**Background**

Mills that pack feed, flour and seed still stack many paper sacks by hand. Builders of bagging lines want a floor-standing robot arm that picks single sacks off a conveyor and stacks them on pallets. They will buy it complete with its sack hand and build it into their own cells, sometimes with a gripper of their own.

**Goals**

- Stack 500 sacks an hour. Sacks weigh up to 50 kg and measure up to 700 x 440 mm, 90 to 180 mm thick.
- Carry 130 kg at the tool flange besides the sack hand.
- Set a sack's centre down anywhere from 1.25 to 2.35 m from the arm's turning axis, from a pallet 150 mm high up to a stack 2.0 m high.
- Keep the sack level throughout. Arm and hand each turn through 300 degrees.
- Run 4,000 hours, two million sacks, between drive overhauls.
- Works cost below 24,000 euros without the control cabinet, at 150 arms a year.

**Constraints**

- The foot fits a 900 mm square, and the arm weighs under 1,000 kg, so that a plant's forklift can set it.
- Supply: three-phase 200 V, 3.5 kW on average, and air at 0.5 MPa.
- Settling flour dust, 0 to 40 °C. No load may drop when power or air fails.
- Tool flange to ISO 9409-1-125-6-M10.
- The pick-up conveyor has 60 mm rollers at 82 mm pitch and open sides. Its tie face stands 1,956 mm from the turning axis, with two M12 holes 116 mm apart, 76 mm above the floor.
- The maker is a mid-sized machine works with cutting, forming, welding, machining, grinding and painting. Foundries, forges, plastics moulders, gear cutters and drive suppliers are within reach.

## Design

**What hangs on the flange**

The sack hand comes to about 34 kg with the tool flange and its reducer's output, so the arm carries 164 kg, or 1.61 kN. A normal cycle carries 84 kg. For 500 sacks an hour I have 7.2 s each. My timetable is: lower 0.5, grip 0.55, raise 1.15, turn 90 degrees 1.5, release 0.55, return 2.3. That is 6.55 s.

**Keeping motors off the arm**

A jointed arm with a motor at each joint is the usual answer. With its shoulder 0.3 m ahead of the turning axis, the load at 2.35 m gives 1.61 x 2.05 = 3.3 kN m before the arm's own weight. That needs a second large reducer, and a third at the elbow. A gantry needs posts round the pallets, which a 900 mm foot rules out.

I choose a pantograph. A rear foot slides up and down, a front foot slides in and out, and the wrist copies both motions enlarged. Two ball screws replace two large reducers, which serves the cost aim, and both motors ride on the turning frame.

The ratio is 6.5: short sides of 220 and 284 mm, a rear arm of 1,430, a front arm of 1,210 and a forearm of 1,562. Reach is multiplied by 6.5 and lift by 5.5. The sliders then travel only 231 and 418 mm. A ratio of 4 would ease the forces, but the lift slider would need 2,299 / 3 = 766 mm, and posts and screw would grow by about 350 mm.

**Lift: the load pushes the slider up**

The load puts 1.61 x 5.5 = 8.8 kN on the lift screw. With the forearm low, the links add about 6.5 kN by estimate, 15.3 kN in all. Starting at 3 m/s² makes it 20 kN. A 5 kW motor through a 24:90 belt and a 40 x 20 screw gives 16.9 kN continuously and 50.6 kN at peak, so I leave out a balancer.

Life settles the nut. At 11 kN, with a 50 kg sack, a 44 kN nut lasts (44/11)³ = 64 million turns. That is 1.5 million full strokes up and down, short of two million. The 95 kN nut lasts 15 million. Its fixed bearing, at 59 kN, lasts 3.7 million and sets the lift drive's overhaul.

The motor has a brake, but a torn belt would bypass it. A second brake of 80 N m therefore sits on the screw and holds 80 x 2π / 0.02 = 25 kN.

**Reach: the turn throws the load outward**

At 150 degrees a second and full reach the load pulls 164 x 2.62² x 2.62 = 2.9 kN outward, and 19 kN at the slider. The arms bring this to about 30 kN by estimate. The 4 kW drive peaks at 32.4 kN and its nut is rated at 44 kN. The nut sits in a 50 mm thick block welded under the slider.

**Turning on one bearing**

At full reach the load tilts the frame with 1.61 x 2.62 = 4.2 kN m, and the arms add about 2. A full-speed turn with the arm raised adds about 5 more by estimate, some 11 in all. A hollow 59:1 cycloidal reducer takes 13 kN m on its own bearings, so there is no separate slewing ring to buy and align.

For the 1.5 s turn at 2.35 m, 84 x 2.35² plus about 400 for arms and frame gives 864 kg m². At 2.8 rad/s² that needs 2.4 kN m, against a 3.83 peak. Over the cycle it averages about 1.2 kN m, against 1.27 rated. That is too close for an estimated inertia: the average has to be worked out from weighed parts before release, and a larger motor fitted if it comes out above the rating.

The hand turns on a 57:1 reducer with a 750 W motor. Hand and sack have about 6 kg m². When arm and hand speed up the same way, at 2.8 rad/s² each, that needs 34 N m of its 110.

The frame's and arm's leads rise through a guard tube in the swing reducer's 65 mm hollow shaft, which allows 330 degrees without a slip ring.

**Level without a fifth motor**

Two rods and an elbow bracket form parallelograms that keep the wrist level. A motor and reducer would do the same for far more money. In a fast turn the hanging load swings outward: 2.9 kN, about 0.45 m below the pivot, over the 0.148 m lever that the upper rod has at full reach and height, gives about 9 kN in that rod. I design for 10. Low down at full reach the lower rod has a lever of only 0.07 m, so there 130 kg must turn more slowly. The rods pull beside the bracket, so that is 15 mm thick and ribbed. Right- and left-hand threads let a fitter set the level by turning a rod.

**Arms that weigh little**

Each kilogram in the forearm loads the lift screw up to nearly six times over. Cast iron with 8 mm walls would weigh about twice as much as 4 mm sheet, so the forearm is a welded S235 box. At the elbow it sees 1.82 kN x 1.56 m = 2.8 kN m, about 30 MPa. The two main arms are 6 mm wall tube with 20 mm cheeks.

All six main pivots have 40 mm pins of 42CrMo4, taper roller bearings, lip seals and grease nipples. Bearing seats are bored after welding.

**A frame milled plate by plate**

A welded frame 866 mm high would have to be machined whole on a large mill. Instead, its plates and posts are milled or drilled singly, then screwed and dowelled together. The pedestal is folded 5 mm sheet, 620 mm across flats, on an 800 mm foot. Its static 6.2 kN m puts about 6.2 / 0.72 / 2 = 4.3 kN on each outer M20 anchor; what a turn or a hard stop adds has to be worked out.

At 150 a year only two items earn a tool: the vacuum-formed ABS shroud and the sand-cast A356 wrist bell. An injection mould for panels a metre long would never pay back.

**Picking a sack off rollers**

Suction leaks on dusty paper, and a side clamp squeezes a soft sack. Two stainless forks with eight 10 mm tines each, at 82 mm pitch, close between the rollers with 6 mm to spare on each side. A pad presses from above.

Sack and pad load each fork with (490 + 400) / 2 = 445 N, 75 mm inside its shaft. On the 120 mm crank that takes 278 N of the cylinder's 825. An end lock of 1,340 N holds the fork shut if air fails.

**Leads, assembly and service**

A conduit follows the lower rod past the elbow, and a free loop serves the turning hand. The frame is built on the bench with reducer and lift screw, then set on the pedestal. Drives, arms, wrist, rods, hand, leads and shroud follow. Motors slide in slots to tension their belts, and each belt slides onto its large pulley from the side.

**Check against the brief**

- 500 sacks an hour: 549 by timetable; to be tested.
- Sacks: met for size. There are 490 mm between the combs and 78 to 203 mm under the pad. A 700 mm sack overhangs the 584 mm comb by 58 at each end. Grip isn't shown: lying along the arm, a 50 kg sack is thrown outward with 50 x 2.1² x 2.35 = 518 N in the turn. Pad and tines press on it with 400 + 890 N, so that takes a friction of 0.4. If dusty paper gives less in tests, the hand needs end stops.
- 130 kg: met at low speed, missed at full reach and full speed. There 2.9 kN, about 0.33 m below the wrist reducer's bearing, tilts it with 0.96 kN m against its 0.88, so such a turn must be slower. The controller therefore needs a safety-rated limit, not in the model yet, that holds the swing to 100 degrees a second whenever the flange carries more than the hand and a 50 kg sack; only a key frees the full 150 for lighter loads. That cuts the outward pull to (100/150)² = 0.44, which also relieves the reach drive and brings the lower rod, low down, from 18.6 kN to 8.3.
- Reach: met, 1.12 to 2.62 m.
- Height: met. Opening tines sweep 301 mm below their shafts, so a 150 mm pallet needs the flange at 585 mm, and it goes down to 545. Raised, the closed tines clear 2.43 m.
- Level: by linkage; accuracy to be tested.
- Turning: met, 330 degrees for arm and hand; longer swing buffers may bring the arm down to 300.
- Overhaul: 3.7 million cycles calculated for the lift drive; the reach drive, guides, reducers, belts, rod ends and hoses to be tested.
- Cost: not shown; parts and hours have to be priced against the 24,000 euros. The pantograph, the rods and the near absence of tooling serve it.
- Foot: met, 800 mm.
- Mass: met by estimate, 755 kg against 1,000; to be weighed. Lifting points for the forklift have to be worked out.
- Supply: 200 V drives and 0.5 MPa cylinders suit it; average power to be tested.
- Flange and conveyor: met. The flange has six M10 on a 125 circle and an 80 mm recess; the floor beam ends 1,956 mm from the axis, with holes 116 apart and 76 above the floor.
- Loss of power or air: brakes and end locks hold; to be tested.
- Dust and 0 to 40 °C: missed for dust at the lift screw; the rest to be tested. The pivots are sealed, but the lift screw stands under the shroud's 300 mm opening for the arms and needs cleaning. The released design must cover it against the flour, and the cover has to follow the nut. Above the nut it must stretch to 478 mm and fold into 60, below it stretch to 431 and fold into 13, and the arm's lug passes 37 mm from the screw's axis. The kind of cover, and how much longer it makes screw and posts, have to be worked out.

Other points stay open. Without the speed limit, the reach drive would have only some 2 kN in hand in a full-speed turn with 130 kg. A safe stop from full speed is missed: the swing buffers suit jogging speed, not a full-speed crash. A control fault or a torn swing belt could drive the loaded arm through them, so no arm may be sold until stop, dog and buffers can catch it from top speed at full reach. That takes a longer buffer stroke, for which the swing can give up 15 degrees at each end, or 71 mm at the stop's radius of 270. With a 50 kg sack the arm brings 977 x 2.62² / 2 = 3.4 kJ. Over 71 mm that is 47 kN at best, and the drive at its peak pushes with 14 more. Dampers for 61 kN, the roots of stop and dog, and the sideways jerk on the arms have to be worked out. The hand's rotation has no hard stop, so a control fault could wind up and tear its hose and leads; a stop that leaves it at least 300 degrees must be added at the wrist before release. The model printed below doesn't have the stronger swing stop, dog and buffers, the wrist's stop or the lift screw's cover yet.

design.py (build123d, millimetres) builds the pieces and their assembly, and ends with product, the parts list, where each made piece names the folder of its shop programs. Part 1 of 5:

FILE: design.py
"""Four-axis pantograph palletizer for sacks. The arms lie in the plane x = 0 and reach toward +y."""
import functools
import math
from collections import defaultdict

from build123d import *


PITCH = {3: 0.5, 4: 0.7, 5: 0.8, 6: 1, 8: 1.25, 10: 1.5, 12: 1.75, 16: 2, 17: 1, 18: 1, 25: 1.5, 28: 1.5, 30: 1.5, 32: 1.5}  # 17 and up are fine threads
CLEAR = {3: 3.2, 4: 4.5, 5: 5.5, 6: 6.6, 8: 9, 10: 11, 12: 13.5}
FIT = 0.03  # comes off a shaft or pilot that slides into an H7 bore
PILOT_PLAY, BEARING_GRIP = 0.2, 0.04  # on the diameter: round a large milled pilot, and of a pressed bearing in its seat
DRILL_POINT = 0.3  # of the diameter, at 118 degrees
WELD_GAP = 0.2  # on the diameter of a hole that a boss or shaft is welded into
EDGE_BREAK = 0.4  # chamfer on the cut edges that a hand meets, of plates too long or too limp for the tumbler
DOWEL, SMALL_DOWEL, DOWEL_L, DOWEL_DEPTH, EDGE_THREAD = 10, 8, 24, 16, 23  # and how deep dowel holes and threads go into an edge

# Pantograph. The rear foot slides up and down, the front foot in and out, and the wrist pivot stays on their line.
MAGNIFY = 6.5
REAR_SHORT, TAIL = 220, 284
REAR_ARM, FRONT_ARM, FOREARM = MAGNIFY * REAR_SHORT, (MAGNIFY - 1) * REAR_SHORT, (MAGNIFY - 1) * TAIL
REAR_FOOT, FRONT_FOOT = Vector(0, -185, 1832), Vector(0, 118, 1900)
LIFT_LOW, LIFT_HIGH = 1700, 2118  # heights of the rear foot; at the lowest the wrist is highest
REACH_IN, REACH_OUT = -3, 228  # y of the front foot
LOWER_CRANK, UPPER_CRANK = Vector(-190, 78), Vector(152, 160)  # of the two levelling parallelograms
PEDESTAL_TURN, HAND_TURN, TURN_RANGE = 11, -35, 330
HAND_MIDDLE = -90  # of the wrist's range: the outrigger then points ahead, so its hose never passes under the forearm

# Pedestal
PEDESTAL_FLATS, PEDESTAL_CORNER, PEDESTAL_WALL, PEDESTAL_BEND, PEDESTAL_H = 620, 110, 5, 6, 1290
FOOT_SIZE, FOOT_T, FOOT_WINDOW = 800, 20, 580
RIM_Z, RIM_T, RIM_WINDOW, RIM_PCD = 1240, 15, 380, 420  # welded inside the walls; thinner than the top plate
TOP_D, TOP_T, TOP_SEAT = 460, 25, 3
ANCHOR_D, ANCHOR_OUT, ANCHOR_SIDE = 24, 360, 230  # for M20 anchors
HATCH, HATCH_Z, HATCH_LAND = (370, 620), 795, 40
CORNER_HATCH, CORNER_HATCH_Z, CORNER_HATCH_LAND = (135, 300), 935, 30
HATCH_T, HATCH_EDGE = 2, 14
EYE_PITCH, EYE_Z = 310, 1170  # bolts that plug two weld nuts
INLET_Z, INLET_WINDOW, INLET_SCREWS = 300, (112, 36), (130, 32)  # size 24 B heavy connector
EARTH_AT, FRAME_EARTH = (100, -70), (-70, 1480)
LUG_W, LUG_T, LUG_HOLE, LUG_L, LUG_TUBE, LUG_BORE, LUG_BARREL = 9.5, 1.7, 5.3, 23, 5.5, 3.8, 8  # tube terminal for 6 mm2, M5
BEAM, BEAM_WALL, BEAM_L, BEAM_Z = 75, 3, 1630, 65
BEAM_PLATE, BEAM_SCREWS = (150, 110, 8), 116  # the far plate bolts to the conveyor, and so fixes where the sacks are picked

# Swing joint: the reducer's own bearings carry the turning frame
REDUCER_Z, SWING_RATIO = RIM_Z + TOP_T - TOP_SEAT, 59
REDUCER_PILOT, REDUCER_FLANGE, REDUCER_FLANGE_T, REDUCER_PCD, REDUCER_OUT_PCD, REDUCER_SCREWS = 310, 370, 30, 340, 240, 16
REDUCER_SHAFT, REDUCER_HOLLOW, REDUCER_OUT, REDUCER_OUT_H, REDUCER_H = 80, 65, 284, 38, 95
GUARD_D, GUARD_WALL, GUARD_L, GUARD_BUSH = 60, 2, 220, (53, 10, 2)  # bush: bore, length in the tube, collar
GUARD_FLANGE, GUARD_PCD = (104, 5), 86
LEADS, MIDDLE_LEADS, LEAD_PCD = (8, 7, 13, 7, 12, 7, 12, 10, 8, 7, 5, 6, 6), 3, (38, 10)  # diameters of the leads in the guard tube; the last three lie in the middle
LEAD_BRACKET, LEAD_BRACKET_Z, LEAD_SCREWS, GROMMET = (90, 50, 5), 1500, (56, 1468), (60, 66, 3)  # grommet: waist, lip and its thickness
STOP_RADIUS, STOP_BLOCK, SWING_BUFFER_Z = 270, (30, 50, 55), 28
DOG_ANGLE, DOG_H, DOG_WEDGE = 120, 75, 12.5  # it meets a buffer flat, 2.5 degrees past each end of the range
CAM_RADIUS, CAM, CAM_HALF, CAM_SCREWS = 215, (30, 5), 14, (258, 282)  # the end switch comes over it 1 degree past each end of the range
SWING_SWITCH_ANGLE = 150

BASE_Z, BASE_T, BASE_SEAT, BASE_BACK, BASE_FRONT = 1322, 25, 2, -260, 270
BASE_TOP = BASE_Z + BASE_T
FRAME_HALF, SIDE_T, PLATE_T = 212, 10, 20
SIDE_HEEL, SIDE_TOP, SIDE_BACK, SIDE_NOSE, FRAME_FRONT, FRONT_LOW = -130, 1810, -298, 380, 350, 1425
SIDE_WINDOWS = ([(-215, 2060), (-215, SIDE_TOP), (22, SIDE_TOP)], [(-200, 1520), (110, 1520), (110, 1700), (-200, 1700)], [(-30, 1358), (130, 1358), (130, 1406), (-30, 1406)])
BRACE_TOP, BRACE_FOOT = -212, 145
SHELF_TOP, MOTOR_Z = 1472, 1434
SCREW_SHELF, MOTOR_SHELF = (-280, -395, 280, -228), (222, -224, 390, 150)
POST, POST_TOP, POST_FACE, POST_SHOULDER = (40, 50), 2188, -315, 3
POST_ENDS, POST_SINK = (10, 34), 12  # two screws in each end, from the rail's seat; how deep they lie in the shelf
POST_RIB, RIB_SCREW_X, RIB_CLAMPS = (64, 12, 15), 262, ((32, 50), (32, 420))  # width at foot and top, thickness; two holes hold it on the mill
DECK_Z, DECK_BACK, DECK_TIE, DECK_WINDOW, DECK_NOTCH, RAIL_SEAT, DECK_FRONT_SCREW = 1717, -150, (-78, -48), 72, 98, 2, 130
DECK_TOP = DECK_Z + PLATE_T
# What goes through a side plate into each edge: the thread, the screws' places along the edge, and the dowels'
BASE_FIXINGS, DECK_FIXINGS = (12, (-110, -60, -10, 150, 200, 250), (-85, 225)), (10, (-127, 33, 193, 333), (-47, 273))
FRONT_FIXINGS, POST_FIXINGS, POST_SCREW_Y = (10, (1450, 1560, 1670, 1790), (1505, 1750)), (10, (-280, -120, -40, 40, 120, 280), (-200, 200)), -283
REACH_SWITCH_Y, REACH_END_X, LIFT_SWITCH_X, LIFT_TARGET = -100, -90, -150, (-250, -150)  # the lift's end switch looks at a screw's head on the slider
SWITCH_BRACKET = (40, 20, 8)  # width, how far the slider's lower edge passes the switch, thickness
CONDUIT_FOOT = (-125, -268)
BASE_CLAMPS, FRONT_CLAMPS, DECK_CLAMPS = (170, -125, 235), (137, -233, 20), (120, -20, 290)  # holes that hold the large plates on the mill: x, and two y

# Guides, size 30 profile rails
RAIL_W, RAIL_H, RAIL_WAIST, RAIL_PITCH, RAIL_SINK = 28, 26, 20.5, 80, 12
BLOCK_H, BLOCK_W, BLOCK_L, BLOCK_STEEL, BLOCK_GAP, BLOCK_HOLES, BLOCK_THREAD = 45, 60, 97, 70, 6, 40, 10
REACH_BLOCK_SEAT, LIFT_BLOCK_SEAT = (66, 1), (BLOCK_W + 0.1, 4)  # milled across each slider after welding; the lift's flanks take the blocks' side load
LIFT_RAIL_L, LIFT_RAIL_Z, LIFT_RAIL_X, LIFT_BLOCKS = 714, (SHELF_TOP + POST_TOP) / 2, FRAME_HALF - POST[0] / 2, (20, -140)
REACH_RAIL_L, REACH_RAIL_Y, REACH_RAIL_X, REACH_BLOCKS = 470, 113, 178, (62, -62)

# Ball screws, 40 x 20
SCREW_D, SCREW_LEAD, SCREW_JOURNAL, SCREW_TAIL = 40, 20, 30, 25
LIFT_SCREW, LIFT_THREAD = Vector(120, -300), 688
REACH_SCREW_Z, REACH_THREAD = 1680, 368
NUT_D, NUT_FLANGE, NUT_FLANGE_T, NUT_FLATS, NUT_PCD, NUT_HOLES = 63, 93, 14, 70, 78, (15, 45, 135, 165, 195, 225, 315, 345)  # DIN 69051
REACH_NUT_L, LIFT_NUT_L, NUT_FACE = 100, 189, 1  # three and eight turns of balls; how deep a nut's seat is faced
NUT_FLOAT = 0.5  # in its seat: it is tightened with the slider run up to the fixed bearing
THRUST_OD, THRUST_H, THRUST_PCD, THRUST_SCREWS, THRUST_SEAT, THRUST_WINDOW = 100, 38, 80, 8, 3, 62
LOCKNUT_D, LOCKNUT_H = 46, 20  # it clamps pulley and bearing, and the brake's hub between them, against the screw's shoulder
BRAKE_D, BRAKE_L, BRAKE_PCD, BRAKE_HOLE, BRAKE_SLEEVE, BRAKE_SEAT = 165, 77.3, 145, 8.4, 13, 1  # on the lift screw: it holds the arm if the belt fails
BRAKE_FLANGE, BRAKE_DISC, BRAKE_HUB, BRAKE_SPACER_D, BRAKE_LEAD = 11, 11, (48, 30), 42, (135, 38)  # its lead's direction, and depth from its seat
TAIL_BLOCK, TAIL_BLOCK_Y, TAIL_SCREWS, TAIL_BEARING = (130, 72), -72, 100, (32, 47, 12)  # with a 6005

# Motors and 8M belts
MOTOR_SIZE, MOTOR_PILOT, MOTOR_PCD, MOTOR_SHAFT, MOTOR_SHAFT_L, MOTOR_SHOULDER, MOTOR_FLANGE_T = 130, 110, 145, 24, 65, 10, 12
LARGE_MOTOR_L, SMALL_MOTOR_L, MOTOR_X, TENSION_SLOT = 267, 232, 308, 8
JACK_LUG, JACK_SCREWS, JACK_GAP, JACK_OUT, LIFT_JACK_Y = (50, 15, 20), 32, 8, 8, -195  # a set screw pushes each motor back to tension its belt
BELT_PITCH, BELT_W, BELT_DROP, PULLEY_FACE, PULLEY_FLANGE, PULLEY_HUB = 8, 30, 51, 34, 2, 14
PULLEY_RIM, PULLEY_WEB, SCREW_HUB, LIFT_WEB, END_WASHER = 6, 8, 46, -32, (8.4, 32, 4)  # the lift's pulley is dished round the brake
MOTOR_TEETH, SWING_TEETH, REACH_TEETH, LIFT_TEETH = 24, 48, 72, 90
SWING_BELT, REACH_BELT, LIFT_BELT = 115, 95, 120  # teeth
BELT_BACK, BELT_LAND, BELT_TOOTH, PULLEY_GROOVE = 1.5, 0.7, (2.4, 1.2, 3.2), (2.9, 1.5, 3.6)  # half width at root and tip, and depth
ENCODER, MOTOR_BORE, SOCKET_L, SOCKETS = (96, 36), 76, 26, {130: 28, 80: 17}  # the sockets' thread by the motor's size
PLUG_ELBOW, PLUG_BARREL, PLUG_GRIP = 22, 55, 8  # of an angled plug on the large size
SCREW_KEYS, KEY_H = {"reach": 40, "lift": 80}, 7
SWITCH_D, SWITCH_L, SWITCH_GAP, END_TRIP = 18, 90, 3, 2  # an end switch trips in the slider's last 2 mm
KEYS = {19: (6, 2.5), 24: (8, 3), 30: (8, 3), 80: (22, 5)}  # DIN 6885 by shaft: width, and height above the shaft
KEY_ROOM = 0.3  # DIN 6885: over a key's back, in the hub

# Sliders
LIFT_PLATE_HALF, LIFT_PLATE_LOW, LIFT_PLATE_TOP, LIFT_CREST = 222, -198, 55, (140, 90)
LIFT_TAB, LIFT_BUFFER_X = (275, -140), 255  # a tab on each side meets the buffers: its end and its upper edge
LIFT_CLAMPS, REACH_CLAMPS = (40, -165, 35), (65, -65, 65)  # holes that hold the sliders on the mill
LUG_R, LUG_HEEL, LUG_KNEE, SEAT_T = 50, -150, (-55, -125), 25
LIFT_SEAT_Z, LIFT_SEAT_H, LIFT_SEAT, LIFT_SEAT_RELIEF = -5, 78, (84, 159, -245), (14, 8)  # the nut's bracket: its sides and front, and a relief for the lug's weld
SEAT_SCREW_PITCH, SEAT_SCREW_ROWS = 21, (-40, -72)
LIFT_NIPPLE_Z = 2  # level with the nut's flange
REACH_PLATE_HALF, REACH_PLATE_L, REACH_PLATE_T, REACH_NOTCH = 208, 112, 25, (146, 92)
NUT_BLOCK_Y, NUT_BLOCK_HALF, NUT_BLOCK_LOW, NUT_BLOCK_T = -16, 60, -52, 50  # flat bar; it takes the centrifugal pull of a swing
LEVER_TIP_R, LEVER_WINDOW = 34, 75  # the level lever goes round the foot pin, whose cap passes through it
LEVER_THROAT, LEVER_THROAT_R = (-60, -50), 50  # its hollow rear edge flares into its foot, which eases the end of the weld
LEVER_BEVEL = 12  # its foot is welded through from outside, flush beside the blocks' washers
REACH_BUFFER_X, REACH_STOP_W = 120, 40
BUFFER, SWING_BUFFER = (40, 30, 8, 20), (50, 30, 10, 14)  # diameter, height, stud and its length

# Pivots: a 40 pin in two taper roller bearings 32008, with lip seals and a grease nipple
BOSS_D, BOSS_HALF, LINK_BOSS_HALF, FOOT_BOSS_HALF, FOOT_BOSS_L = 90, 60, 37.5, 90, 50
TAPER_BORE, TAPER_OD, TAPER_T, TAPER_CUP, TAPER_DEPTH = 40, 68, 19, 14.5, 10
BOSS_BORE, SPACER_NECK = 61, (46, 7)  # the 32008's abutments, which leave room for its cage
NIPPLE_TURNS = {"rear": 100, "link": 90, "foot": -90, "tail": 180, "elbow": -90, "wrist": 30}  # from each arm's direction, so that a grease gun reaches it
FOOT_NIPPLE, NIPPLE_WINDOW = 35, 20  # from the foot boss's outer face; the hole for the elbow's nipple in the forearm's belly
COLLAR_D, SEAL_W, SIDE_PLAY, CHEEK_T = 50, 8, 2.5, 20
COLLAR_L = TAPER_DEPTH + SIDE_PLAY + CHEEK_T
PIN_FLANGE, PIN_FLANGE_T, PIN_PCD, PIN_IN_CAP = 76, 8, 62, 22
CAP_D, CAP_T, CAP_GAP, CAP_SINK, SHIM = 72, 6, 0.5, 10, (37, 26, 1)

# Arms
TUBE_W, FRONT_TUBE_H, TUBE_R = 125, 100, 10
TUBE_WALL = 6
REAR_TUBE = (395, REAR_ARM - 120)  # middles of its mitred ends, from the foot
MITRE, MITRE_PLATE_T, MITRE_LAND = 45, 10, 7
MITRE_BREAK, BREAK_ANGLE = 1, 60  # how far the knife edge of the upper mitre is taken back, and how steeply
FOOT_R, FOOT_WEB, REAR_CHEEK_R, REAR_CHEEK_L = 62, (30, 190, 8), 60, 275
FRONT_TUBE = (155, FRONT_ARM - 190)  # it reaches as far down between its feet as the link allows
FRONT_CHEEK_R, FRONT_CHEEK_L, FRONT_FOOT_L, LID_T = 55, 330, 275, 4
SKIN_T, SKIN_BEND, TAIL_R, TIP_R, FOREARM_PEAK, SKIN_SHORT = 4, 6, 58, 52, Vector(120, 136), 14
LINK_T, LINK_R, LINK_X = 8, 52, 22

# Levelling gear
ROD_X, ROD_D, ROD_BORE, ROD_GAP, ROD_THREAD, TOMMY = -117, 25, 14, 36, 40, (6, 70)
BALL_D, BALL_W, EYE_D, EYE_W, ROD_END_L = 28.6, 21, 42, 15, 66  # M16 rod ends
SPACER_D, SPACER_L, CRANK_T = 24, 5, 15  # the rods pull beside lever and bracket, and so bend them across their thickness
SHOULDER_D, SHOULDER_HEAD, SHOULDER_THREAD, CRANK_SHOULDER, EAR_SHOULDER = 16, (24, 11), (12, 18), 35, 60  # ISO 7379 screws in reamed holes carry the rod ends
CRANK_X = ROD_X - BALL_W / 2 - SPACER_L
BRACKET_R = (58, 32, 22)  # at the elbow, the lower rod and the upper rod
BRACKET_WINDOW = [(-165, 72), (-50, 22), (-28, 48), (18, 52), (88, 134)]
HUB_D, HUB_L, HUB_X, STUB_D, STUB_BEARING = 76, 48, -104, 25, (33.6, 52, 15)  # 6205: inner ring, outside, width
CIRCLIP_GROOVE = (23.9, 1.3)  # DIN 471 on a 25 shaft
HUB_CAP_T, HUB_PCD, RIB = 12, 64, (165, 30, 10, 8)
CONDUIT_D, HOSE_D, CLIP_W, CLIP_T, CLIP_ARM = 36, 18, 15, 2, 30
TIES, TIE_BAND, BUNDLE = (650, 1300), (5, 1.4), (22, 8.5, 12)  # along the upper rod; the leads' middle and radius
LOWER_CLIPS, UPPER_CLIPS = ((380, -10), (857, 80)), ((345, 30), (380, 30))  # along the rod, and round it

# Wrist
WRIST_AHEAD, BELL_DROP = 125, 62
BELL_TOP_R, BELL_FOOT_R, BELL_RIM_R, BELL_H, BELL_RIM_T, BELL_WALL, BELL_ROOF = 110, 132, 140, 72, 10, 8, 16
EAR_R, EAR_FOOT, EAR_SCREWS, EAR_DOWELS, EAR_TIP_R, LOW_EAR_TOP, EAR_CLIP = 48, (55, 188), 100, 60, 24, 45, (150, 125)
ZERO_PIN = (8, 95)  # diameter and radius: a pin through hand plate and bell finds the middle of the wrist's range
WRIST_MOTOR, WRIST_PILOT, WRIST_PCD, WRIST_MOTOR_L, WRIST_SHAFT, WRIST_SHAFT_L = 80, 70, 90, 155, 19, 40
GEAR_FLANGE, GEAR_FLANGE_T, GEAR_PCD, GEAR_SCREWS, GEAR_BODY, GEAR_H, WRIST_RATIO = 145, 24, 133, 8, 120, 62, 57
GEAR_OUT, GEAR_OUT_H, GEAR_OUT_PCD, GEAR_PILOT, GEAR_INPUT = 112, 24, 98, 40, 34
GEAR_OUT_TURN, GEAR_DOWEL_TURN = 45, 75  # of the output's first screw and of its dowel
CLOCK_HEAD, CLOCK_SHANK, CLOCK_LAND = (8, 10), (6, 9), 1.6  # DIN 6321 C diamond pin, pressed into the tool flange: the pilot centres that, and the pin only clocks it
FLANGE_D, FLANGE_T, FLANGE_PCD, FLANGE_RECESS = 160, 16, 125, (80, 7)  # ISO 9409-1-125-6-M10, with a dowel of 10
CENTRING_RING, HAND_RECESS, HAND_PLATE_HOLE = (70, 9.5), 3, 24  # the ring's bore and height

# Hand: x along the sack, y across it, z from the tool flange
HAND_PLATE = (300, 200, 12)
PROFILE, PROFILE_L, PROFILE_X, PROFILE_SCREWS = 30, 700, 135, 150
SLOT_MOUTH, SLOT_LIP, SLOT_W, SLOT_DEPTH, PROFILE_CORE = 8, 2.2, 16.5, 9, 6.8
PROFILE_CAP, PROFILE_PEG = 2, (PROFILE_CORE + 0.05, 10)  # covers the profile's sawn end
PROFILE_Z = -HAND_PLATE[2] - PROFILE / 2
SHAFT_Y, SHAFT_Z, SHAFT_D, SHAFT_FIT, SHAFT_L = 185, -134, 20, 0.05, 364
HANGER_W, HANGER_LOW, HANGER_T, HANGER_SCREWS, UNIT_SCREWS = 120, 48, 8, 70, 71
ARM_X, ARM_T, ARM_HUB = 75, 6, 24
ARM_OUTLINE = [(40, -52), (76, -88), (76, -233), (95, -233), (108, -105), (92, -42)]
TINES, TINE_PITCH, TINE_D, TINE_Y, TINE_TOP, TINE_LOW, TINE_L, TINE_BEND = 8, 82, 10, 65, -110, -268, 190, 25  # from the shaft
COMB_BAR = (594, 25, 6)
CRANK_R, CRANK_ANGLE = 120, 105
ANCHOR, ANCHOR_SCREWS = Vector(407, 40), (245, 290, 335)
CYLINDER_BORE, CYLINDER_STROKE, CYLINDER_D, CYLINDER_BODY, CYLINDER_ROD, PISTON_AT, PISTON_L = 50, 100, 56, (20, 205), 20, 50, 22
END_LOCK, REED = (28, 24), (8, 8, 24)  # a sprung bolt locks the piston with the fork shut, until air comes to open it; a reed switch tells each end
ELBOW_FITTING = (8, 11, 14)  # its outlet's height over the barrel, diameter and length; the tubes leave sideways, and so pass under the forearm
EYE_THICK, ANCHOR_SHOULDER, CLEVIS_W, CLEVIS_L, CLEVIS_PIN = 15.6, 45, 24, 48, 12
E_CLIP = (9, 18.5, 1.1, 7.4)  # DIN 6799: groove, outside, thickness, gap
UNIT_FLANGE, UNIT_H, UNIT_BOSS, UNIT_RING, UNIT_COLLAR = 8, 15, 52, 28, 24  # flanged bearing unit for a 20 shaft
PAD, PAD_BORE, PAD_STROKE, PAD_OUT = (300, 200, 3), 32, 125, 50  # it clamps sacks from 80 to 200 thick
PAD_BODY, PAD_HEAD, PAD_SCREWS, PAD_GUIDES = (112, 44, 162), 16, (50, 30), 78
OUTRIGGER, OUTRIGGER_SCREWS = (-400, 36, 44, 8), (-100, -136)  # its tip, width at root and tip, thickness
VALVE_Y, VALVE_SCREWS, VALVE_FOOT, VALVE, VALVE_PITCH = -255, 110, (30, 126, 8), (70, 22, 36), 24
VALVE_PORTS, PORT_Z = {"far": (5, -5), "near": (-29, -19), "pad": (19, 29)}, 28  # y of each valve's two outlets
HAND_BOX, SENSOR, SENSOR_Y, SENSOR_TILT = (40, 88, 36), (22, 14, 50), -330, 27  # the sensor looks in between hanger and comb
BOX_SOCKETS = {"valves": (0, 30), "sack": (0, 16), "far": (16, 30), "near": (-16, 30)}  # y and z; each cylinder's second switch plugs in as far again

# Junction board
BOARD, BOARD_HOLES, BOARD_AT, STANDOFF_H = (190, 80, 1.6), (180, 70), (230, 1600), 10
BOARD_ROW, SWITCH_PLUG_PITCH = 27, 15
SWITCH_LEADS = {"reach": 80, "lift": 68, "lift end": 56, "reach end": 44, "swing end": 36, "swing": 28}  # how far out each lead bends
BOARD_PLUGS = {"controller": (-40, BOARD_ROW, 62), "hand": (-40, -BOARD_ROW, 48), "switches": (41, BOARD_ROW, 36)}  # x, y, and how far out
BOARD_PLUGS |= {name: (k * SWITCH_PLUG_PITCH, -BOARD_ROW, out) for k, (name, out) in enumerate(SWITCH_LEADS.items())}

# Shroud: two formed halves. A band runs round the arms, and a wide bevel leads from it to each flat side panel.
SHROUD_WALL, SHROUD_MID, SEAM_X, SEAM_GAP = 3, 32, -55, 3  # its middle lies right of the arms, where the motors stand
BAND_HALF, PANEL_HALF, BAND_DRAFT = 272, 377, 9
SHROUD_HEM, SHROUD_SKIRT, SKIRT_DRAFT = 1322, 1240, 15  # the sheet is formed down to the skirt and trimmed at the hem
# Facets from the back over the top to the front: direction of the outward normal, a point (y, z) on the band, and one on the panel
FACETS = [(173, (-557, 1430), (-452, 1430)), (90, (0, 2215), (0, 2035)), (56, (160, 2037), (40, 1935)), (47, (160, 2037), (40, 1935)), (0, (470, 0), (257, 0))]
BAND_CORNERS, PANEL_CORNERS, CREASE_R = (125, 160, 900, 25), (70, 110, 700, 15), (22, 18)
CREASE_SHIFT = 0.52  # how far the band's edge moves in for each millimetre of wall
GROOVES, GROOVE_Z, GROOVE_PITCH = 3, 1680, 82
GROOVE_H, GROOVE_DEPTH, GROOVE_FLANK, GROOVE_END, GROOVE_CORNER = 58, 6, 18, 160, 26
TUCKS, TUCK_CORNERS = [(225, (-557, 1430), (-459, 1370)), (-57, (470, 1430), (257, 1360))], (70, 50)  # two more facets draw back and front in to the hem
OPENING_HALF, OPENING_R, OPENING_SILL = 150, 30, {-1: 2040, 1: 1935}
OPENING_FRONT, OPENING_TILT = (445, 1773), 26  # its front end, and how far that cut leans forward
TRIM_LAP, TRIM_SKIN, TRIM_GRIP = 8, 2, 0.2
TOP_MOUNT_HALF, TOP_MOUNT_Y, MOUNT, MOUNT_PLATE_T = 232, -240, (25, 20, 6, 15), 6
FRONT_MOUNT_X, FRONT_MOUNT_Z, MOUNT_POST = {-1: -135, 1: 125}, 1639, (20, 83)
REAR_MOUNT_OUT, REAR_MOUNT_Z, MOUNT_ARM_W = 0.8, 1368, 24  # under the back, so far from the seam to the band's edge
STRAP, STRAP_PITCH = (56, 22, 5), 28  # behind the seam
STRAPS = [(FACETS[0], 1911), (TUCKS[0], REAR_MOUNT_Z), (FACETS[-1], 1520)]  # facet and height
RUBBER_WASHER = (16, 2)

# Heads of standard screws, diameter or width across flats and height; nuts likewise
CAP_HEADS = {3: (5.5, 3), 4: (7, 4), 5: (8.5, 5), 6: (10, 6), 8: (13, 8), 10: (16, 10), 12: (18, 12)}
BUTTON_HEADS = {5: (9.5, 2.75), 6: (10.5, 3.3)}
HEX_HEADS = {12: (18, 7.5)}
LOCK_NUTS, WELD_NUTS, THIN_NUTS = {6: (10, 7), 8: (13, 9.2)}, {12: (19, 10)}, {12: (18, 6), 16: (24, 8), 18: (24, 4)}
WASHERS = {5: (5.3, 10, 1), 8: (8.4, 16, 1.6), 10: (10.5, 20, 2), 12: (13, 24, 2.5)}
HOSE_PITCH = 9  # of the two leads in the loop to the hand
GLANDS = {25: (30, 30, 8.4, [s * HOSE_PITCH / 2 for s in (-1, 1)]), 32: (46, 50, 26, [0])}  # by thread: across flats, height, bore, and x of each bore


def polar(r, angle):
    return Vector(r * math.cos(math.radians(angle)), r * math.sin(math.radians(angle)))


def heading(v):
    return math.degrees(math.atan2(v.Y, v.X))


def upright(v):
    """A point of the arms' plane, from its (y, z)."""
    return Vector(0, v.X, v.Y)


def belt_centres(teeth, belt):
    """The distance from a motor's pulley to one of so many teeth, for a belt of so many teeth."""
    small, large = (n * BELT_PITCH / math.tau for n in (MOTOR_TEETH, teeth))
    centres = belt * BELT_PITCH / 3
    for _ in range(30):
        lean = math.asin((large - small) / centres)
        centres = (belt * BELT_PITCH - math.pi * (small + large) - 2 * lean * (large - small)) / (2 * math.cos(lean))
    return centres


FEET = Vector(FRONT_FOOT.Y - REAR_FOOT.Y, FRONT_FOOT.Z - REAR_FOOT.Z)
ARM_ANGLE = heading(FEET) + math.degrees(math.acos((REAR_SHORT**2 + FEET.length**2 - TAIL**2) / (2 * REAR_SHORT * FEET.length)))
FOREARM_ANGLE = heading(FEET - polar(REAR_SHORT, ARM_ANGLE))
KNEE, TAIL_PIN = (REAR_FOOT + upright(polar(length, ARM_ANGLE)) for length in (REAR_SHORT, REAR_ARM))
ELBOW = FRONT_FOOT + upright(polar(FRONT_ARM, ARM_ANGLE))
WRIST = REAR_FOOT + upright(FEET * MAGNIFY)
CHEEK_X = BOSS_HALF + SIDE_PLAY
BELT_Z, BELT_Y = MOTOR_Z - BELT_DROP, FRAME_FRONT + BELT_DROP
PULLEY_HALF = PULLEY_FACE / 2 + PULLEY_FLANGE
BRAKE_Z = SHELF_TOP - SEAT_T + BRAKE_SEAT
# Along each screw from its belt's middle: the seat of its fixed bearing, and the two faces of its pulley's hub
THRUST_AT = {"reach": BELT_DROP - THRUST_SEAT, "lift": SHELF_TOP - THRUST_SEAT - BELT_Z}
SCREW_HUBS = {"reach": (-PULLEY_HALF, THRUST_AT["reach"]), "lift": (LIFT_WEB, BRAKE_Z - BRAKE_FLANGE - BRAKE_HUB[1] - BELT_Z)}
LIFT_PLATE_Y = POST_FACE - BLOCK_H + LIFT_BLOCK_SEAT[1]
REACH_PLATE_Z = DECK_TOP - RAIL_SEAT + BLOCK_H - REACH_BLOCK_SEAT[1]
RIB_Y = POST_FACE - POST_SHOULDER
SEAT_FOOT = (LIFT_SEAT[0] + LIFT_SEAT_RELIEF[0], LIFT_SEAT[1])  # between these x the nut's bracket bears on the lift plate
SWING_SWITCHES = [polar(CAM_RADIUS, angle) for angle in (SWING_SWITCH_ANGLE, DOG_ANGLE)]
REACH_END = Vector(REACH_END_X, REACH_OUT + REACH_NOTCH[1] - END_TRIP)
LIFT_END_Z = LIFT_HIGH + LIFT_TARGET[1] + CAP_HEADS[8][0] / 2 - END_TRIP
LIFT_STOP_Z = LIFT_HIGH + LIFT_TAB[1] + BUFFER[1]
LIFT_SWITCH_Z = LIFT_LOW + LIFT_PLATE_LOW + SWITCH_BRACKET[1]
LIFT_MOTOR = Vector(MOTOR_X, LIFT_SCREW.Y + math.sqrt(belt_centres(LIFT_TEETH, LIFT_BELT) ** 2 - (MOTOR_X - LIFT_SCREW.X) ** 2))
SWING_MOTOR = Vector(MOTOR_X, math.sqrt(belt_centres(SWING_TEETH, SWING_BELT) ** 2 - MOTOR_X**2))
REACH_MOTOR_Z = REACH_SCREW_Z - belt_centres(REACH_TEETH, REACH_BELT)
JACK_LUG_Z = REACH_MOTOR_Z + MOTOR_SIZE / 2 + JACK_GAP + JACK_LUG[1] / 2
JACKS = {"lift": Vector(LIFT_JACK_Y, MOTOR_Z + MOTOR_FLANGE_T / 2), "swing": Vector(SWING_MOTOR.Y, MOTOR_Z + MOTOR_FLANGE_T / 2)}  # y and z in the side plate
CRANK_PIN = Vector(SHAFT_Y, SHAFT_Z) + polar(CRANK_R, CRANK_ANGLE)
CYLINDER_SHUT = (CRANK_PIN - ANCHOR).length
PAD_REACH = PAD_BODY[2] + 1 + PAD_OUT + PAD_HEAD
SIDES = (-1, 1)
X, Y, Z = Vector(1, 0, 0), Vector(0, 1, 0), Vector(0, 0, 1)
UP, DOWN = (Align.CENTER, Align.CENTER, Align.MIN), (Align.CENTER, Align.CENTER, Align.MAX)


# ---------------------------------------------------------------- Features that many pieces share


def tapped(d, depth=None):
    """A thread at its major diameter; a blind one is drilled three pitches deeper."""
    Hole(d / 2, depth)
    if depth:
        Hole(round(d - PITCH[d] + 0.01, 1) / 2, depth + 3 * PITCH[d])


def dowel_hole(d=DOWEL, depth=None):
    """Reamed for a press fit; a blind one ends in the drill's point."""
    Hole((d - FIT) / 2, depth)
    if depth:
        with Locations((0, 0, -depth)):
            Cone(0, (d - FIT) / 2, DRILL_POINT * d, align=DOWN, mode=Mode.SUBTRACT)


def edge_holes(fixings, at, outward):
    """Threads and dowel holes in an edge that a side plate is screwed to; at gives the point for each place along it."""
    thread, screws, dowels = fixings
    with Locations(*[Plane(at(v), z_dir=outward) for v in screws]):
        tapped(thread, EDGE_THREAD)
    with Locations(*[Plane(at(v), z_dir=outward) for v in dowels]):
        dowel_hole(depth=DOWEL_DEPTH)


def side_fixings():
    """For base, deck, front plate and post: the thread, and (y, z) of the screws and of the dowels in a side plate."""
    edges = ((BASE_FIXINGS, lambda y: Vector(y, BASE_Z + BASE_T / 2)), (DECK_FIXINGS, lambda y: Vector(y, DECK_Z + PLATE_T / 2)),
             (FRONT_FIXINGS, lambda z: Vector(FRAME_FRONT + PLATE_T / 2, z)), (POST_FIXINGS, lambda z: Vector(POST_SCREW_Y, LIFT_RAIL_Z + z)))
    return [(thread, [at(v) for v in screws], [at(v) for v in dowels]) for (thread, screws, dowels), at in edges]


def circle_of(pcd, count, start=0):
    return [polar(pcd / 2, start + 360 * k / count) for k in range(count)]


def grid_of(dx, dy):
    return [Vector(i * dx / 2, j * dy / 2) for i in SIDES for j in SIDES]


def outline(*corners):
    """A face through corners (x, y) or (x, y, radius), in either sense of rotation."""
    corners = [tuple(c) for c in corners]
    if sum(a[0] * b[1] - a[1] * b[0] for a, b in zip(corners, corners[1:] + corners[:1])) < 0:
        corners.reverse()
    face = Face(Wire.make_polygon([c[:2] for c in corners]))
    for x, y, r in (c for c in corners if len(c) > 2 and c[2]):
        face = face.fillet_2d(r, [face.vertices().sort_by_distance((x, y, 0))[0]])
    return face


def oblong(x0, y0, x1, y1, r=0):
    return outline((x0, y0, r), (x1, y0, r), (x1, y1, r), (x0, y1, r))


def wrapped(*rounds):
    """A face whose edge runs anticlockwise round circles (x, y, radius), tangent to each; radius 0 is a corner."""
    lines, edges = [], []
    for (x, y, r), (u, v, s) in zip(rounds, rounds[1:] + rounds[:1]):
        span = Vector(u - x, v - y)
        out = heading(span) - math.degrees(math.acos((r - s) / span.length))
        lines.append((Vector(x, y) + polar(r, out), Vector(u, v) + polar(s, out), out))
    for (x, y, r), before, after in zip(rounds, lines[-1:] + lines[:-1], lines):
        if r:
            edges.append(Edge.make_three_point_arc(before[1], Vector(x, y) + polar(r, before[2] + (after[2] - before[2]) % 360 / 2), after[0]))
        edges.append(Edge.make_line(*after[:2]))
    return Face(Wire(edges))


def octagon(flats, corner, r=0):
    a, b = flats / 2, flats / 2 - corner
    return outline(*[(x, y, r) for x, y in ((a, b), (b, a), (-b, a), (-a, b), (-a, -b), (-b, -a), (b, -a), (a, -b))])


def hexagon(flats, z=0):
    return Pos(0, 0, z) * outline(*[(p.X, p.Y) for p in circle_of(flats / math.cos(math.pi / 6), 6)])


def spun(*corners, mode=Mode.ADD):
    """Revolves a section, given as (radius, z), about the z axis."""
    revolve(Plane.XZ * outline(*corners), Axis.Z, mode=mode)


def rims(part, *at):
    """The circular edges at each (diameter, z)."""
    return [e for e in part.edges().filter_by(GeomType.CIRCLE) if any(abs(2 * e.radius - d) < 0.1 and (e.arc_center - Vector(0, 0, z)).length < 0.01 for d, z in at)]


def pin_seat(top, at=(0, 0)):
    """The H7 bore of a pivot pin, with the threads for its flange, in a cheek whose upper face lies at top."""
    with Locations((*at, top)):
        CounterSinkHole(COLLAR_D / 2, COLLAR_D / 2 + 0.5, counter_sink_angle=90)
        with Locations(*circle_of(PIN_PCD, 4, 45)):
            tapped(6)


def motor_seat(belt_heading):
    """Slots along the belt for a motor's pilot and screws."""
    SlotCenterToCenter(TENSION_SLOT, MOTOR_PILOT + 1, rotation=belt_heading, mode=Mode.SUBTRACT)
    with Locations(*circle_of(MOTOR_PCD, 4, 45)):
        SlotCenterToCenter(TENSION_SLOT, CLEAR[8], rotation=belt_heading, mode=Mode.SUBTRACT)


def thrust_seat():
    """Recess, window and threads for a ball screw's fixed bearing."""
    CounterBoreHole(THRUST_WINDOW / 2, THRUST_OD / 2, THRUST_SEAT)
    with Locations(*circle_of(THRUST_PCD, THRUST_SCREWS, 180 / THRUST_SCREWS)):
        tapped(8)


def nut_seat(turn=0, depth=None):
    """Bore and threads for a ball nut."""
    CounterSinkHole((NUT_D + NUT_FLOAT) / 2, (NUT_D + NUT_FLOAT) / 2 + 0.5, counter_sink_angle=90)
    with Locations(*[polar(NUT_PCD / 2, a + turn) for a in NUT_HOLES]):
        tapped(8, depth)


def grease_hole(z=0):
    """The thread for a nipple, through a boss's wall toward +x."""
    with Locations(Plane((BOSS_D / 2, 0, z), z_dir=X)):
        Hole(3, BOSS_D / 2)


def clamp_holes(x, *rows):
    return [Vector(s * x, y) for s in SIDES for y in rows]


def lead_places():
    return circle_of(LEAD_PCD[0], len(LEADS) - MIDDLE_LEADS, -108) + circle_of(LEAD_PCD[1], MIDDLE_LEADS, 180)


def rail_holes(length):
    count = int((length - 18) // RAIL_PITCH) + 1
    return [(k - (count - 1) / 2) * RAIL_PITCH for k in range(count)]


def break_edges(plate):
    """Chamfers the outline of a flat blank, and its windows, on both faces."""
    chamfer([edge for face in plate.faces().filter_by(Plane.XY) for edge in face.edges()], EDGE_BREAK)


def flat_plate(face, thickness, holes=(), broken=False):
    """A plate with plain holes (x, y, diameter); broken: its cut edges are chamfered."""
    with BuildPart() as plate:
        extrude(face, thickness)
        if broken:
            break_edges(plate)
        for x, y, d in holes:
            with Locations((x, y, thickness)):
                Hole(d / 2)
    return plate.part


def square_tube(width, height, wall, start, end):
    """Tube along x, height along y."""
    with BuildPart() as tube:
        with BuildSketch(Plane.YZ.offset(start)):
            RectangleRounded(height, width, TUBE_R)
            RectangleRounded(height - 2 * wall, width - 2 * wall, TUBE_R - wall, mode=Mode.SUBTRACT)
        extrude(amount=end - start)
    return tube.part


def sleeve(outside, bore, length, edge=0.0):
    with BuildPart() as ring:
        Cylinder(outside / 2, length, align=UP)
        Hole(bore / 2)
        if edge:
            chamfer(ring.edges().filter_by(GeomType.CIRCLE), edge)
    return ring.part


# ---------------------------------------------------------------- Pedestal


def wall_plane(angle, z, out=0):
    """The pedestal's outer face that looks toward angle, at height z: x runs round it, y up."""
    reach = PEDESTAL_FLATS / 2 if angle % 90 == 0 else (PEDESTAL_FLATS - PEDESTAL_CORNER) / math.sqrt(2)
    return Plane(polar(reach + out, angle) + (0, 0, z), x_dir=polar(1, angle + 90), z_dir=polar(1, angle))


def hatch_screws(size, rows):
    return [Vector(s * (size[0] / 2 - HATCH_EDGE), (size[1] - 2 * HATCH_EDGE) * (k / (rows - 1) - 0.5)) for s in SIDES for k in range(rows)]


# Openings of the two walls: the face, the height, the window, and the diameter and places of the holes round it
NEAR_OPENINGS = [(180, HATCH_Z, [v - 2 * HATCH_LAND for v in HATCH], 5, hatch_screws(HATCH, 3)),
                 (225, CORNER_HATCH_Z, [v - 2 * CORNER_HATCH_LAND for v in CORNER_HATCH], 5, hatch_screws(CORNER_HATCH, 2)),
                 (180, EYE_Z, None, CLEAR[12], [Vector(s * EYE_PITCH / 2, 0) for s in SIDES]),
                 (270, INLET_Z, INLET_WINDOW, 4, grid_of(*INLET_SCREWS)),
                 (270, INLET_Z, None, 5, [Vector(EARTH_AT)])]
FAR_OPENINGS = [(90, FOOT_T + 1 + BEAM_PLATE[1] / 2, None, CLEAR[12], [Vector(s * BEAM_SCREWS / 2, 0) for s in SIDES])]


def pedestal_wall(toward, openings):
    """Half of the octagon, folded from one sheet; the two seams lie in the middle of two corner faces."""
    with BuildPart() as wall:
        with BuildSketch(Plane.XY.offset(FOOT_T)):
            add(octagon(PEDESTAL_FLATS, PEDESTAL_CORNER, PEDESTAL_BEND + PEDESTAL_WALL))
            offset(amount=-PEDESTAL_WALL, mode=Mode.SUBTRACT)
        extrude(amount=PEDESTAL_H - FOOT_T)
        split(bisect_by=Plane((0, 0, 0), z_dir=polar(1, toward)))
        for angle, z, window, d, screws in openings:
            with BuildSketch(wall_plane(angle, z)):
                if window:
                    RectangleRounded(*window, 6)
                with Locations(*screws):
                    Circle(d / 2)
            extrude(amount=-PEDESTAL_WALL, mode=Mode.SUBTRACT)
    return wall.part


def make_near_wall():
    return pedestal_wall(225, NEAR_OPENINGS)


def make_far_wall():
    return pedestal_wall(45, FAR_OPENINGS)


def make_foot_plate():
    anchors = grid_of(2 * ANCHOR_OUT, 2 * ANCHOR_SIDE) + grid_of(2 * ANCHOR_SIDE, 2 * ANCHOR_OUT)
    with BuildPart() as plate:
        with BuildSketch():
            add(octagon(FOOT_SIZE, PEDESTAL_CORNER, 30))
            add(octagon(FOOT_WINDOW, PEDESTAL_CORNER, 30), mode=Mode.SUBTRACT)
        extrude(amount=FOOT_T)
        chamfer([edge for face in plate.faces().filter_by(Plane.XY) for edge in face.outer_wire().edges()], EDGE_BREAK)
        with Locations((0, 0, FOOT_T)), Locations(*anchors):
            CounterSinkHole(ANCHOR_D / 2, ANCHOR_D / 2 + EDGE_BREAK, counter_sink_angle=90)
    return plate.part


def make_top_rim():
    with BuildPart() as rim:
        with BuildSketch():
            add(octagon(PEDESTAL_FLATS, PEDESTAL_CORNER, PEDESTAL_BEND + PEDESTAL_WALL))
            offset(amount=-PEDESTAL_WALL - WELD_GAP / 2)
            Circle(RIM_WINDOW / 2, mode=Mode.SUBTRACT)
        extrude(amount=-RIM_T)
        with Locations(*circle_of(RIM_PCD, REDUCER_SCREWS)):
            tapped(12)
    return rim.part


def make_top_plate():
    """Its recess centres and seats the reducer's output."""
    with BuildPart() as plate:
        Cylinder(TOP_D / 2, TOP_T, align=DOWN)
        CounterBoreHole((GUARD_D + 1) / 2, (REDUCER_OUT + PILOT_PLAY) / 2, TOP_SEAT)
        with Locations(*circle_of(RIM_PCD, REDUCER_SCREWS), *circle_of(REDUCER_OUT_PCD, REDUCER_SCREWS)):
            Hole(CLEAR[12] / 2)
        with Locations(Plane.YX.offset(TOP_T)), Locations(*circle_of(GUARD_PCD, 4, 45)):
            tapped(5, 14)
    return plate.part


def make_guard_flange():
    d, t = GUARD_FLANGE
    return flat_plate(Circle(d / 2).face(), t, [(0, 0, GUARD_D + WELD_GAP), *[(p.X, p.Y, CLEAR[5]) for p in circle_of(GUARD_PCD, 4, 45)]])


def make_guard_tube():
    return sleeve(GUARD_D, GUARD_D - 2 * GUARD_WALL, GUARD_L)


def hatch_cover(size, rows):
    return flat_plate(oblong(-size[0] / 2, -size[1] / 2, size[0] / 2, size[1] / 2, 6), HATCH_T, [(p.X, p.Y, CLEAR[5]) for p in hatch_screws(size, rows)], broken=True)


def make_hatch_cover():
    return hatch_cover(HATCH, 3)


def make_corner_cover():
    return hatch_cover(CORNER_HATCH, 2)


def make_floor_beam():
    return square_tube(BEAM, BEAM, BEAM_WALL, 0, BEAM_L)


def make_beam_plate():
    w, h, t = BEAM_PLATE
    return flat_plate(oblong(-w / 2, -h / 2, w / 2, h / 2, 6), t, [(0, 0, 20), *[(s * BEAM_SCREWS / 2, 0, CLEAR[12]) for s in SIDES]])


def make_swing_stop():
    """y runs outward from the swing axis."""
    width, _, height = STOP_BLOCK
    with BuildPart() as block:
        Box(*STOP_BLOCK, align=UP)
        with Locations(Plane((width / 2, 0, SWING_BUFFER_Z), z_dir=X)):
            tapped(SWING_BUFFER[2])
        with Locations(*[(0, r - STOP_RADIUS, height) for r in CAM_SCREWS]):
            tapped(6, 13)
    return block.part


def make_swing_cam():
    """On the stop, in its coordinates: both of the swing's switches look down on its head."""
    (head, t), neck, half = CAM, STOP_BLOCK[0] / 2, polar(CAM_RADIUS, CAM_HALF).Y
    inner, outer = (CAM_RADIUS - STOP_RADIUS + s * head / 2 - 4 for s in SIDES)
    side = [(half, inner, 3), (half, outer, 3), (neck, outer, 5), (neck, STOP_BLOCK[1] / 2, 3)]
    return flat_plate(outline(*side, *[(-x, y, r) for x, y, r in side[::-1]]), t, [(0, r - STOP_RADIUS, CLEAR[6]) for r in CAM_SCREWS])


def dog_half_width(y):
    """At y outward from its middle: the flank is parallel to the face of a buffer that it meets."""
    return (STOP_RADIUS + y) * math.tan(math.radians(DOG_WEDGE)) - (STOP_BLOCK[0] / 2 + SWING_BUFFER[1]) / math.cos(math.radians(DOG_WEDGE))


def make_swing_dog():
    half = STOP_BLOCK[1] / 2
    return flat_plate(outline(*[(s * dog_half_width(y), y) for s, y in ((1, -half), (1, half), (-1, half), (-1, -half))]), DOG_H)


def make_lead_bracket():
    """About the swing axis, its top on z = 0. It hangs on the left side plate, and takes the weight and twist of the leads."""
    width, flange, t = LEAD_BRACKET
    wall = -FRAME_HALF
    with BuildPart() as bracket:
        extrude(Plane.XZ * outline((wall, -flange), (wall + t, -flange), (wall + t, -t, t), (width / 2, -t), (width / 2, 0), (wall, 0, 2 * t)), width / 2, both=True)
        Hole(GROMMET[0] / 2)
        with Locations(*[Plane((wall + t, s * LEAD_SCREWS[0] / 2, LEAD_SCREWS[1] - LEAD_BRACKET_Z), z_dir=(1, 0, 0)) for s in SIDES]):
            tapped(5)
    return bracket.part


# ---------------------------------------------------------------- Turning frame


def base_outline(stock=0):
    """Its right rear corner is cut back for the lift's pulley."""
    half = FRAME_HALF + stock
    return outline((half, BASE_FRONT), (-half, BASE_FRONT), (-half, SIDE_HEEL - 4 + 0.4 * stock), (103, BASE_BACK, 40), (half, BASE_BACK))


def make_base_plate():
    """Drawn from below, as it is milled: z runs down from the frame's floor, and x to the left."""
    with BuildPart() as plate:
        extrude(base_outline(), BASE_T)
        with Locations((0, 0, BASE_T)):
            CounterBoreHole((REDUCER_PILOT + PILOT_PLAY) / 2, REDUCER_FLANGE / 2 + 1, BASE_SEAT)
            with Locations(*circle_of(REDUCER_PCD, REDUCER_SCREWS, 180 / REDUCER_SCREWS)):
                Hole(CLEAR[12] / 2)
            with Locations(*[(-p.X, p.Y) for p in SWING_SWITCHES]):
                tapped(SWITCH_D)
            with Locations(*clamp_holes(*BASE_CLAMPS)):
                Hole(CLEAR[6] / 2)
        for s in SIDES:
            edge_holes(BASE_FIXINGS, lambda y: (s * FRAME_HALF, y, BASE_T / 2), X * s)
    return plate.part

def make_side_plate():
    """One plate serves both sides, so each has the other's threads too."""
    low, step_y = MOTOR_Z - PLATE_T, MOTOR_SHELF[1]
    with BuildPart() as plate:
        with BuildSketch(Plane((0, -BASE_TOP, 0))):
            add(outline((SIDE_HEEL, BASE_Z), (BASE_FRONT, BASE_Z), (SIDE_NOSE, FRONT_LOW, 10), (SIDE_NOSE, SIDE_TOP, 5), (BRACE_FOOT, SIDE_TOP, 30), (BRACE_TOP, POST_TOP),
                        (SIDE_BACK, POST_TOP), (SIDE_BACK, SHELF_TOP), (step_y, SHELF_TOP, 3), (step_y, low), (SIDE_HEEL, low, 10)))
            for window in SIDE_WINDOWS:
                add(outline(*[(*p, 15) for p in window]), mode=Mode.SUBTRACT)
        extrude(amount=SIDE_T)
        with Locations((0, -BASE_TOP, SIDE_T)):
            for thread, screws, dowels in side_fixings():
                with Locations(*screws):
                    Hole(CLEAR[thread] / 2)
                with Locations(*dowels):
                    dowel_hole()
            with Locations((REACH_SWITCH_Y, REACH_PLATE_Z + PLATE_T / 2)):
                tapped(SWITCH_D)
            with Locations(*[p + BOARD_AT for p in grid_of(*BOARD_HOLES)]):
                tapped(3)
            with Locations(FRAME_EARTH):
                tapped(5)
            with Locations(*JACKS.values()):
                tapped(8)
            with Locations(*[(s * LEAD_SCREWS[0] / 2, LEAD_SCREWS[1]) for s in SIDES]):
                Hole(CLEAR[5] / 2)
    return plate.part


def front_outline(stock=0):
    return oblong(-FRAME_HALF - stock, FRONT_LOW - REACH_SCREW_Z, FRAME_HALF + stock, SIDE_TOP - REACH_SCREW_Z)


def make_front_plate():
    """Drawn from behind, about the reach screw's axis."""
    with BuildPart() as plate:
        with BuildSketch():
            add(front_outline())
            with Locations((0, REACH_MOTOR_Z - REACH_SCREW_Z)):
                motor_seat(90)
            for s in SIDES:
                add(oblong(s * 95, FRONT_LOW + 40 - REACH_SCREW_Z, s * 172, -75, 20), mode=Mode.SUBTRACT)
        extrude(amount=-PLATE_T)
        thrust_seat()
        with Locations(*[(s * REACH_BUFFER_X, REACH_PLATE_Z + PLATE_T / 2 - REACH_SCREW_Z) for s in SIDES]):
            tapped(BUFFER[2])
        with Locations(*[(s * JACK_SCREWS / 2, JACK_LUG_Z - REACH_SCREW_Z) for s in SIDES]):
            tapped(6)
        with Locations(*[(s * DECK_FRONT_SCREW, DECK_Z + PLATE_T / 2 - REACH_SCREW_Z) for s in SIDES]):
            Hole(CLEAR[10] / 2)
        with Locations(*clamp_holes(*FRONT_CLAMPS), *[(x, FRONT_MOUNT_Z - REACH_SCREW_Z) for x in FRONT_MOUNT_X.values()]):
            Hole(CLEAR[6] / 2)
        for s in SIDES:
            edge_holes(FRONT_FIXINGS, lambda z: (s * FRAME_HALF, z - REACH_SCREW_Z, -PLATE_T / 2), X * s)
    return plate.part


def make_jack_lug():
    """Stands on the front plate, over the reach motor's flange."""
    with BuildPart() as lug:
        Box(*JACK_LUG, align=UP)
        with Locations(Plane((0, JACK_LUG[1] / 2, JACK_OUT), z_dir=Y)):
            tapped(8)
        with GridLocations(JACK_SCREWS, 0, 2, 1):
            Hole(CLEAR[6] / 2)
    return lug.part


def deck_outline(stock=0):
    back, tie, edge, front = DECK_BACK, DECK_TIE, FRAME_HALF + stock, FRAME_FRONT + stock
    half = [(DECK_NOTCH, tie[0], 12), (DECK_NOTCH, back, 3), (edge, back), (edge, front), (DECK_WINDOW, front), (DECK_WINDOW, tie[1], 10)]
    return outline(*half, *[(-x, *rest) for x, *rest in half[::-1]])


def make_deck():
    with BuildPart() as deck:
        extrude(deck_outline(), -PLATE_T)
        with BuildSketch():  # each rail lies against the outer shoulder of its seat
            with Locations(*[(s * (REACH_RAIL_X - 2), (DECK_BACK + FRAME_FRONT) / 2) for s in SIDES]):
                Rectangle(RAIL_W + 4, FRAME_FRONT - DECK_BACK)
        extrude(amount=-RAIL_SEAT, mode=Mode.SUBTRACT)
        with Locations(*[(s * REACH_RAIL_X, REACH_RAIL_Y + y) for s in SIDES for y in rail_holes(REACH_RAIL_L)]):
            tapped(8)
        with Locations(*[(s * TAIL_SCREWS / 2, TAIL_BLOCK_Y + PLATE_T / 2) for s in SIDES]):
            Hole(CLEAR[8] / 2)
        with Locations(REACH_END):
            tapped(SWITCH_D)
        with Locations(*clamp_holes(*DECK_CLAMPS)):
            Hole(CLEAR[6] / 2)
        with Locations(*[Plane((s * DECK_FRONT_SCREW, FRAME_FRONT, -PLATE_T / 2), z_dir=Y) for s in SIDES]):
            tapped(10, EDGE_THREAD)
        for s in SIDES:
            edge_holes(DECK_FIXINGS, lambda y: (s * FRAME_HALF, y, -PLATE_T / 2), X * s)
    return deck.part


def make_post():
    """Along x from its middle, the rail's seat on z = 0 and the side plate toward -y. Its ends are alike, so that one post serves both sides."""
    half = (POST_TOP - SHELF_TOP) / 2
    with BuildPart() as post:
        with Locations((0, 0, POST_SHOULDER)):
            Box(2 * half, *POST, align=DOWN)
        Box(2 * half, RAIL_W + PILOT_PLAY, POST_SHOULDER, align=UP, mode=Mode.SUBTRACT)
        with Locations(*[(x, 0) for x in rail_holes(LIFT_RAIL_L)]):
            tapped(8, 20)
        with Locations(*[Plane((s * half, 0, -z), z_dir=X * s) for s in SIDES for z in POST_ENDS]):
            tapped(10, EDGE_THREAD)
        edge_holes(POST_FIXINGS, lambda x: (x, -POST[0] / 2, POST_FACE - POST_SCREW_Y), -Y)
    return post.part


def rib_outline(stock=0):
    foot, top, _ = POST_RIB
    return outline((0, -stock), (foot, -stock), (foot, LIFT_STOP_Z + SEAT_T - SHELF_TOP, 20), (top, POST_TOP - SHELF_TOP - 10), (0, POST_TOP - SHELF_TOP - 10))


def make_post_rib():
    """From the foot of its post, outward and up. The screw pulls beside the arms, and the ribs take that moment."""
    t = POST_RIB[2]
    with BuildPart() as rib:
        extrude(rib_outline(), t)
        with Locations((-LIFT_TARGET[0] - FRAME_HALF, LIFT_END_Z - SHELF_TOP, t)):
            tapped(SWITCH_D)
        with Locations(Plane((RIB_SCREW_X - FRAME_HALF, 0, t / 2), z_dir=-Y)):
            tapped(8, EDGE_THREAD)
        with Locations(*RIB_CLAMPS):
            Hole(CLEAR[6] / 2)
    return rib.part


def post_screws(side):
    """In plan, at either end of a post."""
    return [Vector(side * LIFT_RAIL_X, POST_FACE + y) for y in POST_ENDS]


def rib_screws():
    return [Vector(s * RIB_SCREW_X, RIB_Y + POST_RIB[2] / 2) for s in SIDES]


def brake_screws():
    return circle_of(BRAKE_PCD, 3, 270)


def make_screw_shelf():
    """The screw's pull presses it against the posts' feet."""
    with BuildPart() as shelf:
        extrude(oblong(*SCREW_SHELF, 8), -SEAT_T)
        with Locations(LIFT_SCREW):
            thrust_seat()
            with Locations((0, 0, -SEAT_T)):
                Cylinder(BRAKE_D / 2 + 2, BRAKE_SEAT, align=UP, mode=Mode.SUBTRACT)
            with Locations(*brake_screws()):
                tapped(8)
        with Locations(*[Plane(p - Z * SEAT_T, z_dir=-Z) for s in SIDES for p in post_screws(s)]):
            CounterBoreHole(CLEAR[10] / 2, 9, POST_SINK)
        with Locations(*rib_screws()):
            Hole(CLEAR[8] / 2)
        with Locations(*[(s * LIFT_BUFFER_X, LIFT_PLATE_Y - PLATE_T / 2) for s in SIDES]):
            tapped(BUFFER[2])
        with Locations(CONDUIT_FOOT):
            tapped(32)
    return shelf.part


def make_brake_spacer():
    return sleeve(BRAKE_SPACER_D, SCREW_JOURNAL + 0.1, SHELF_TOP - THRUST_SEAT - BRAKE_Z + BRAKE_FLANGE, 0.5)


def make_switch_bracket():
    """About the lift's switch, which looks at the slider's back and so is safe when the buffers give."""
    width, _, t = SWITCH_BRACKET
    low = SHELF_TOP - SEAT_T - LIFT_SWITCH_Z
    return flat_plate(outline((-width / 2, low), (width / 2, low), (width / 2, width / 2, 8), (-width / 2, width / 2, 8)), t, [(0, 0, SWITCH_D)])


def make_motor_shelf():
    x0, y0, x1, y1 = MOTOR_SHELF
    with BuildPart() as shelf:
        with BuildSketch():
            add(outline((x0, y0), (x1, y0, 15), (x1, y1, 15), (x0, y1)))
            for motor, driven in ((LIFT_MOTOR, LIFT_SCREW), (SWING_MOTOR, Vector(0, 0))):
                with Locations(motor):
                    motor_seat(heading(driven - motor))
        extrude(amount=-PLATE_T)
    return shelf.part


def make_lift_stop():
    """About its buffer; it reaches back from a post's rib, past the slider. The two bear the loaded arm if the brakes are off."""
    half, root = FRAME_HALF + POST_RIB[0] - LIFT_BUFFER_X, RIB_Y - LIFT_PLATE_Y + PLATE_T / 2
    with BuildPart() as stop:
        extrude(outline((-half, -half, 10), (half, -half, 10), (half, root), (-half, root)), SEAT_T)
        with Locations((0, 0, SEAT_T)):
            tapped(BUFFER[2])
    return stop.part


def make_reach_stop():
    with BuildPart() as stop:
        low, high = DECK_TOP - REACH_PLATE_Z - PLATE_T / 2, SIDE_TOP - REACH_PLATE_Z - PLATE_T / 2
        extrude(outline((-REACH_STOP_W / 2, low), (REACH_STOP_W / 2, low), (REACH_STOP_W / 2, high, 8), (-REACH_STOP_W / 2, high, 8)), -PLATE_T)
        tapped(BUFFER[2])
    return stop.part


def mount_plate(side):
    """On top of a post, about the rubber mount that carries the shroud."""
    x = SHROUD_MID + side * TOP_MOUNT_HALF
    inner, outer = side * (FRAME_HALF - POST[0] + 5) - x, side * max(FRAME_HALF + 5 - side * x, 16)
    with BuildPart() as plate:
        extrude(oblong(inner, RIB_Y - TOP_MOUNT_Y, outer, 20, 5), MOUNT_PLATE_T)
        with Locations((0, 0, MOUNT_PLATE_T)):
            tapped(MOUNT[2])
        with Locations(*[p - (x, TOP_MOUNT_Y) for p in post_screws(side)]):
            Hole(CLEAR[10] / 2)
    return plate.part


def make_left_mount_plate():
    return mount_plate(-1)


def make_right_mount_plate():
    return mount_plate(1)
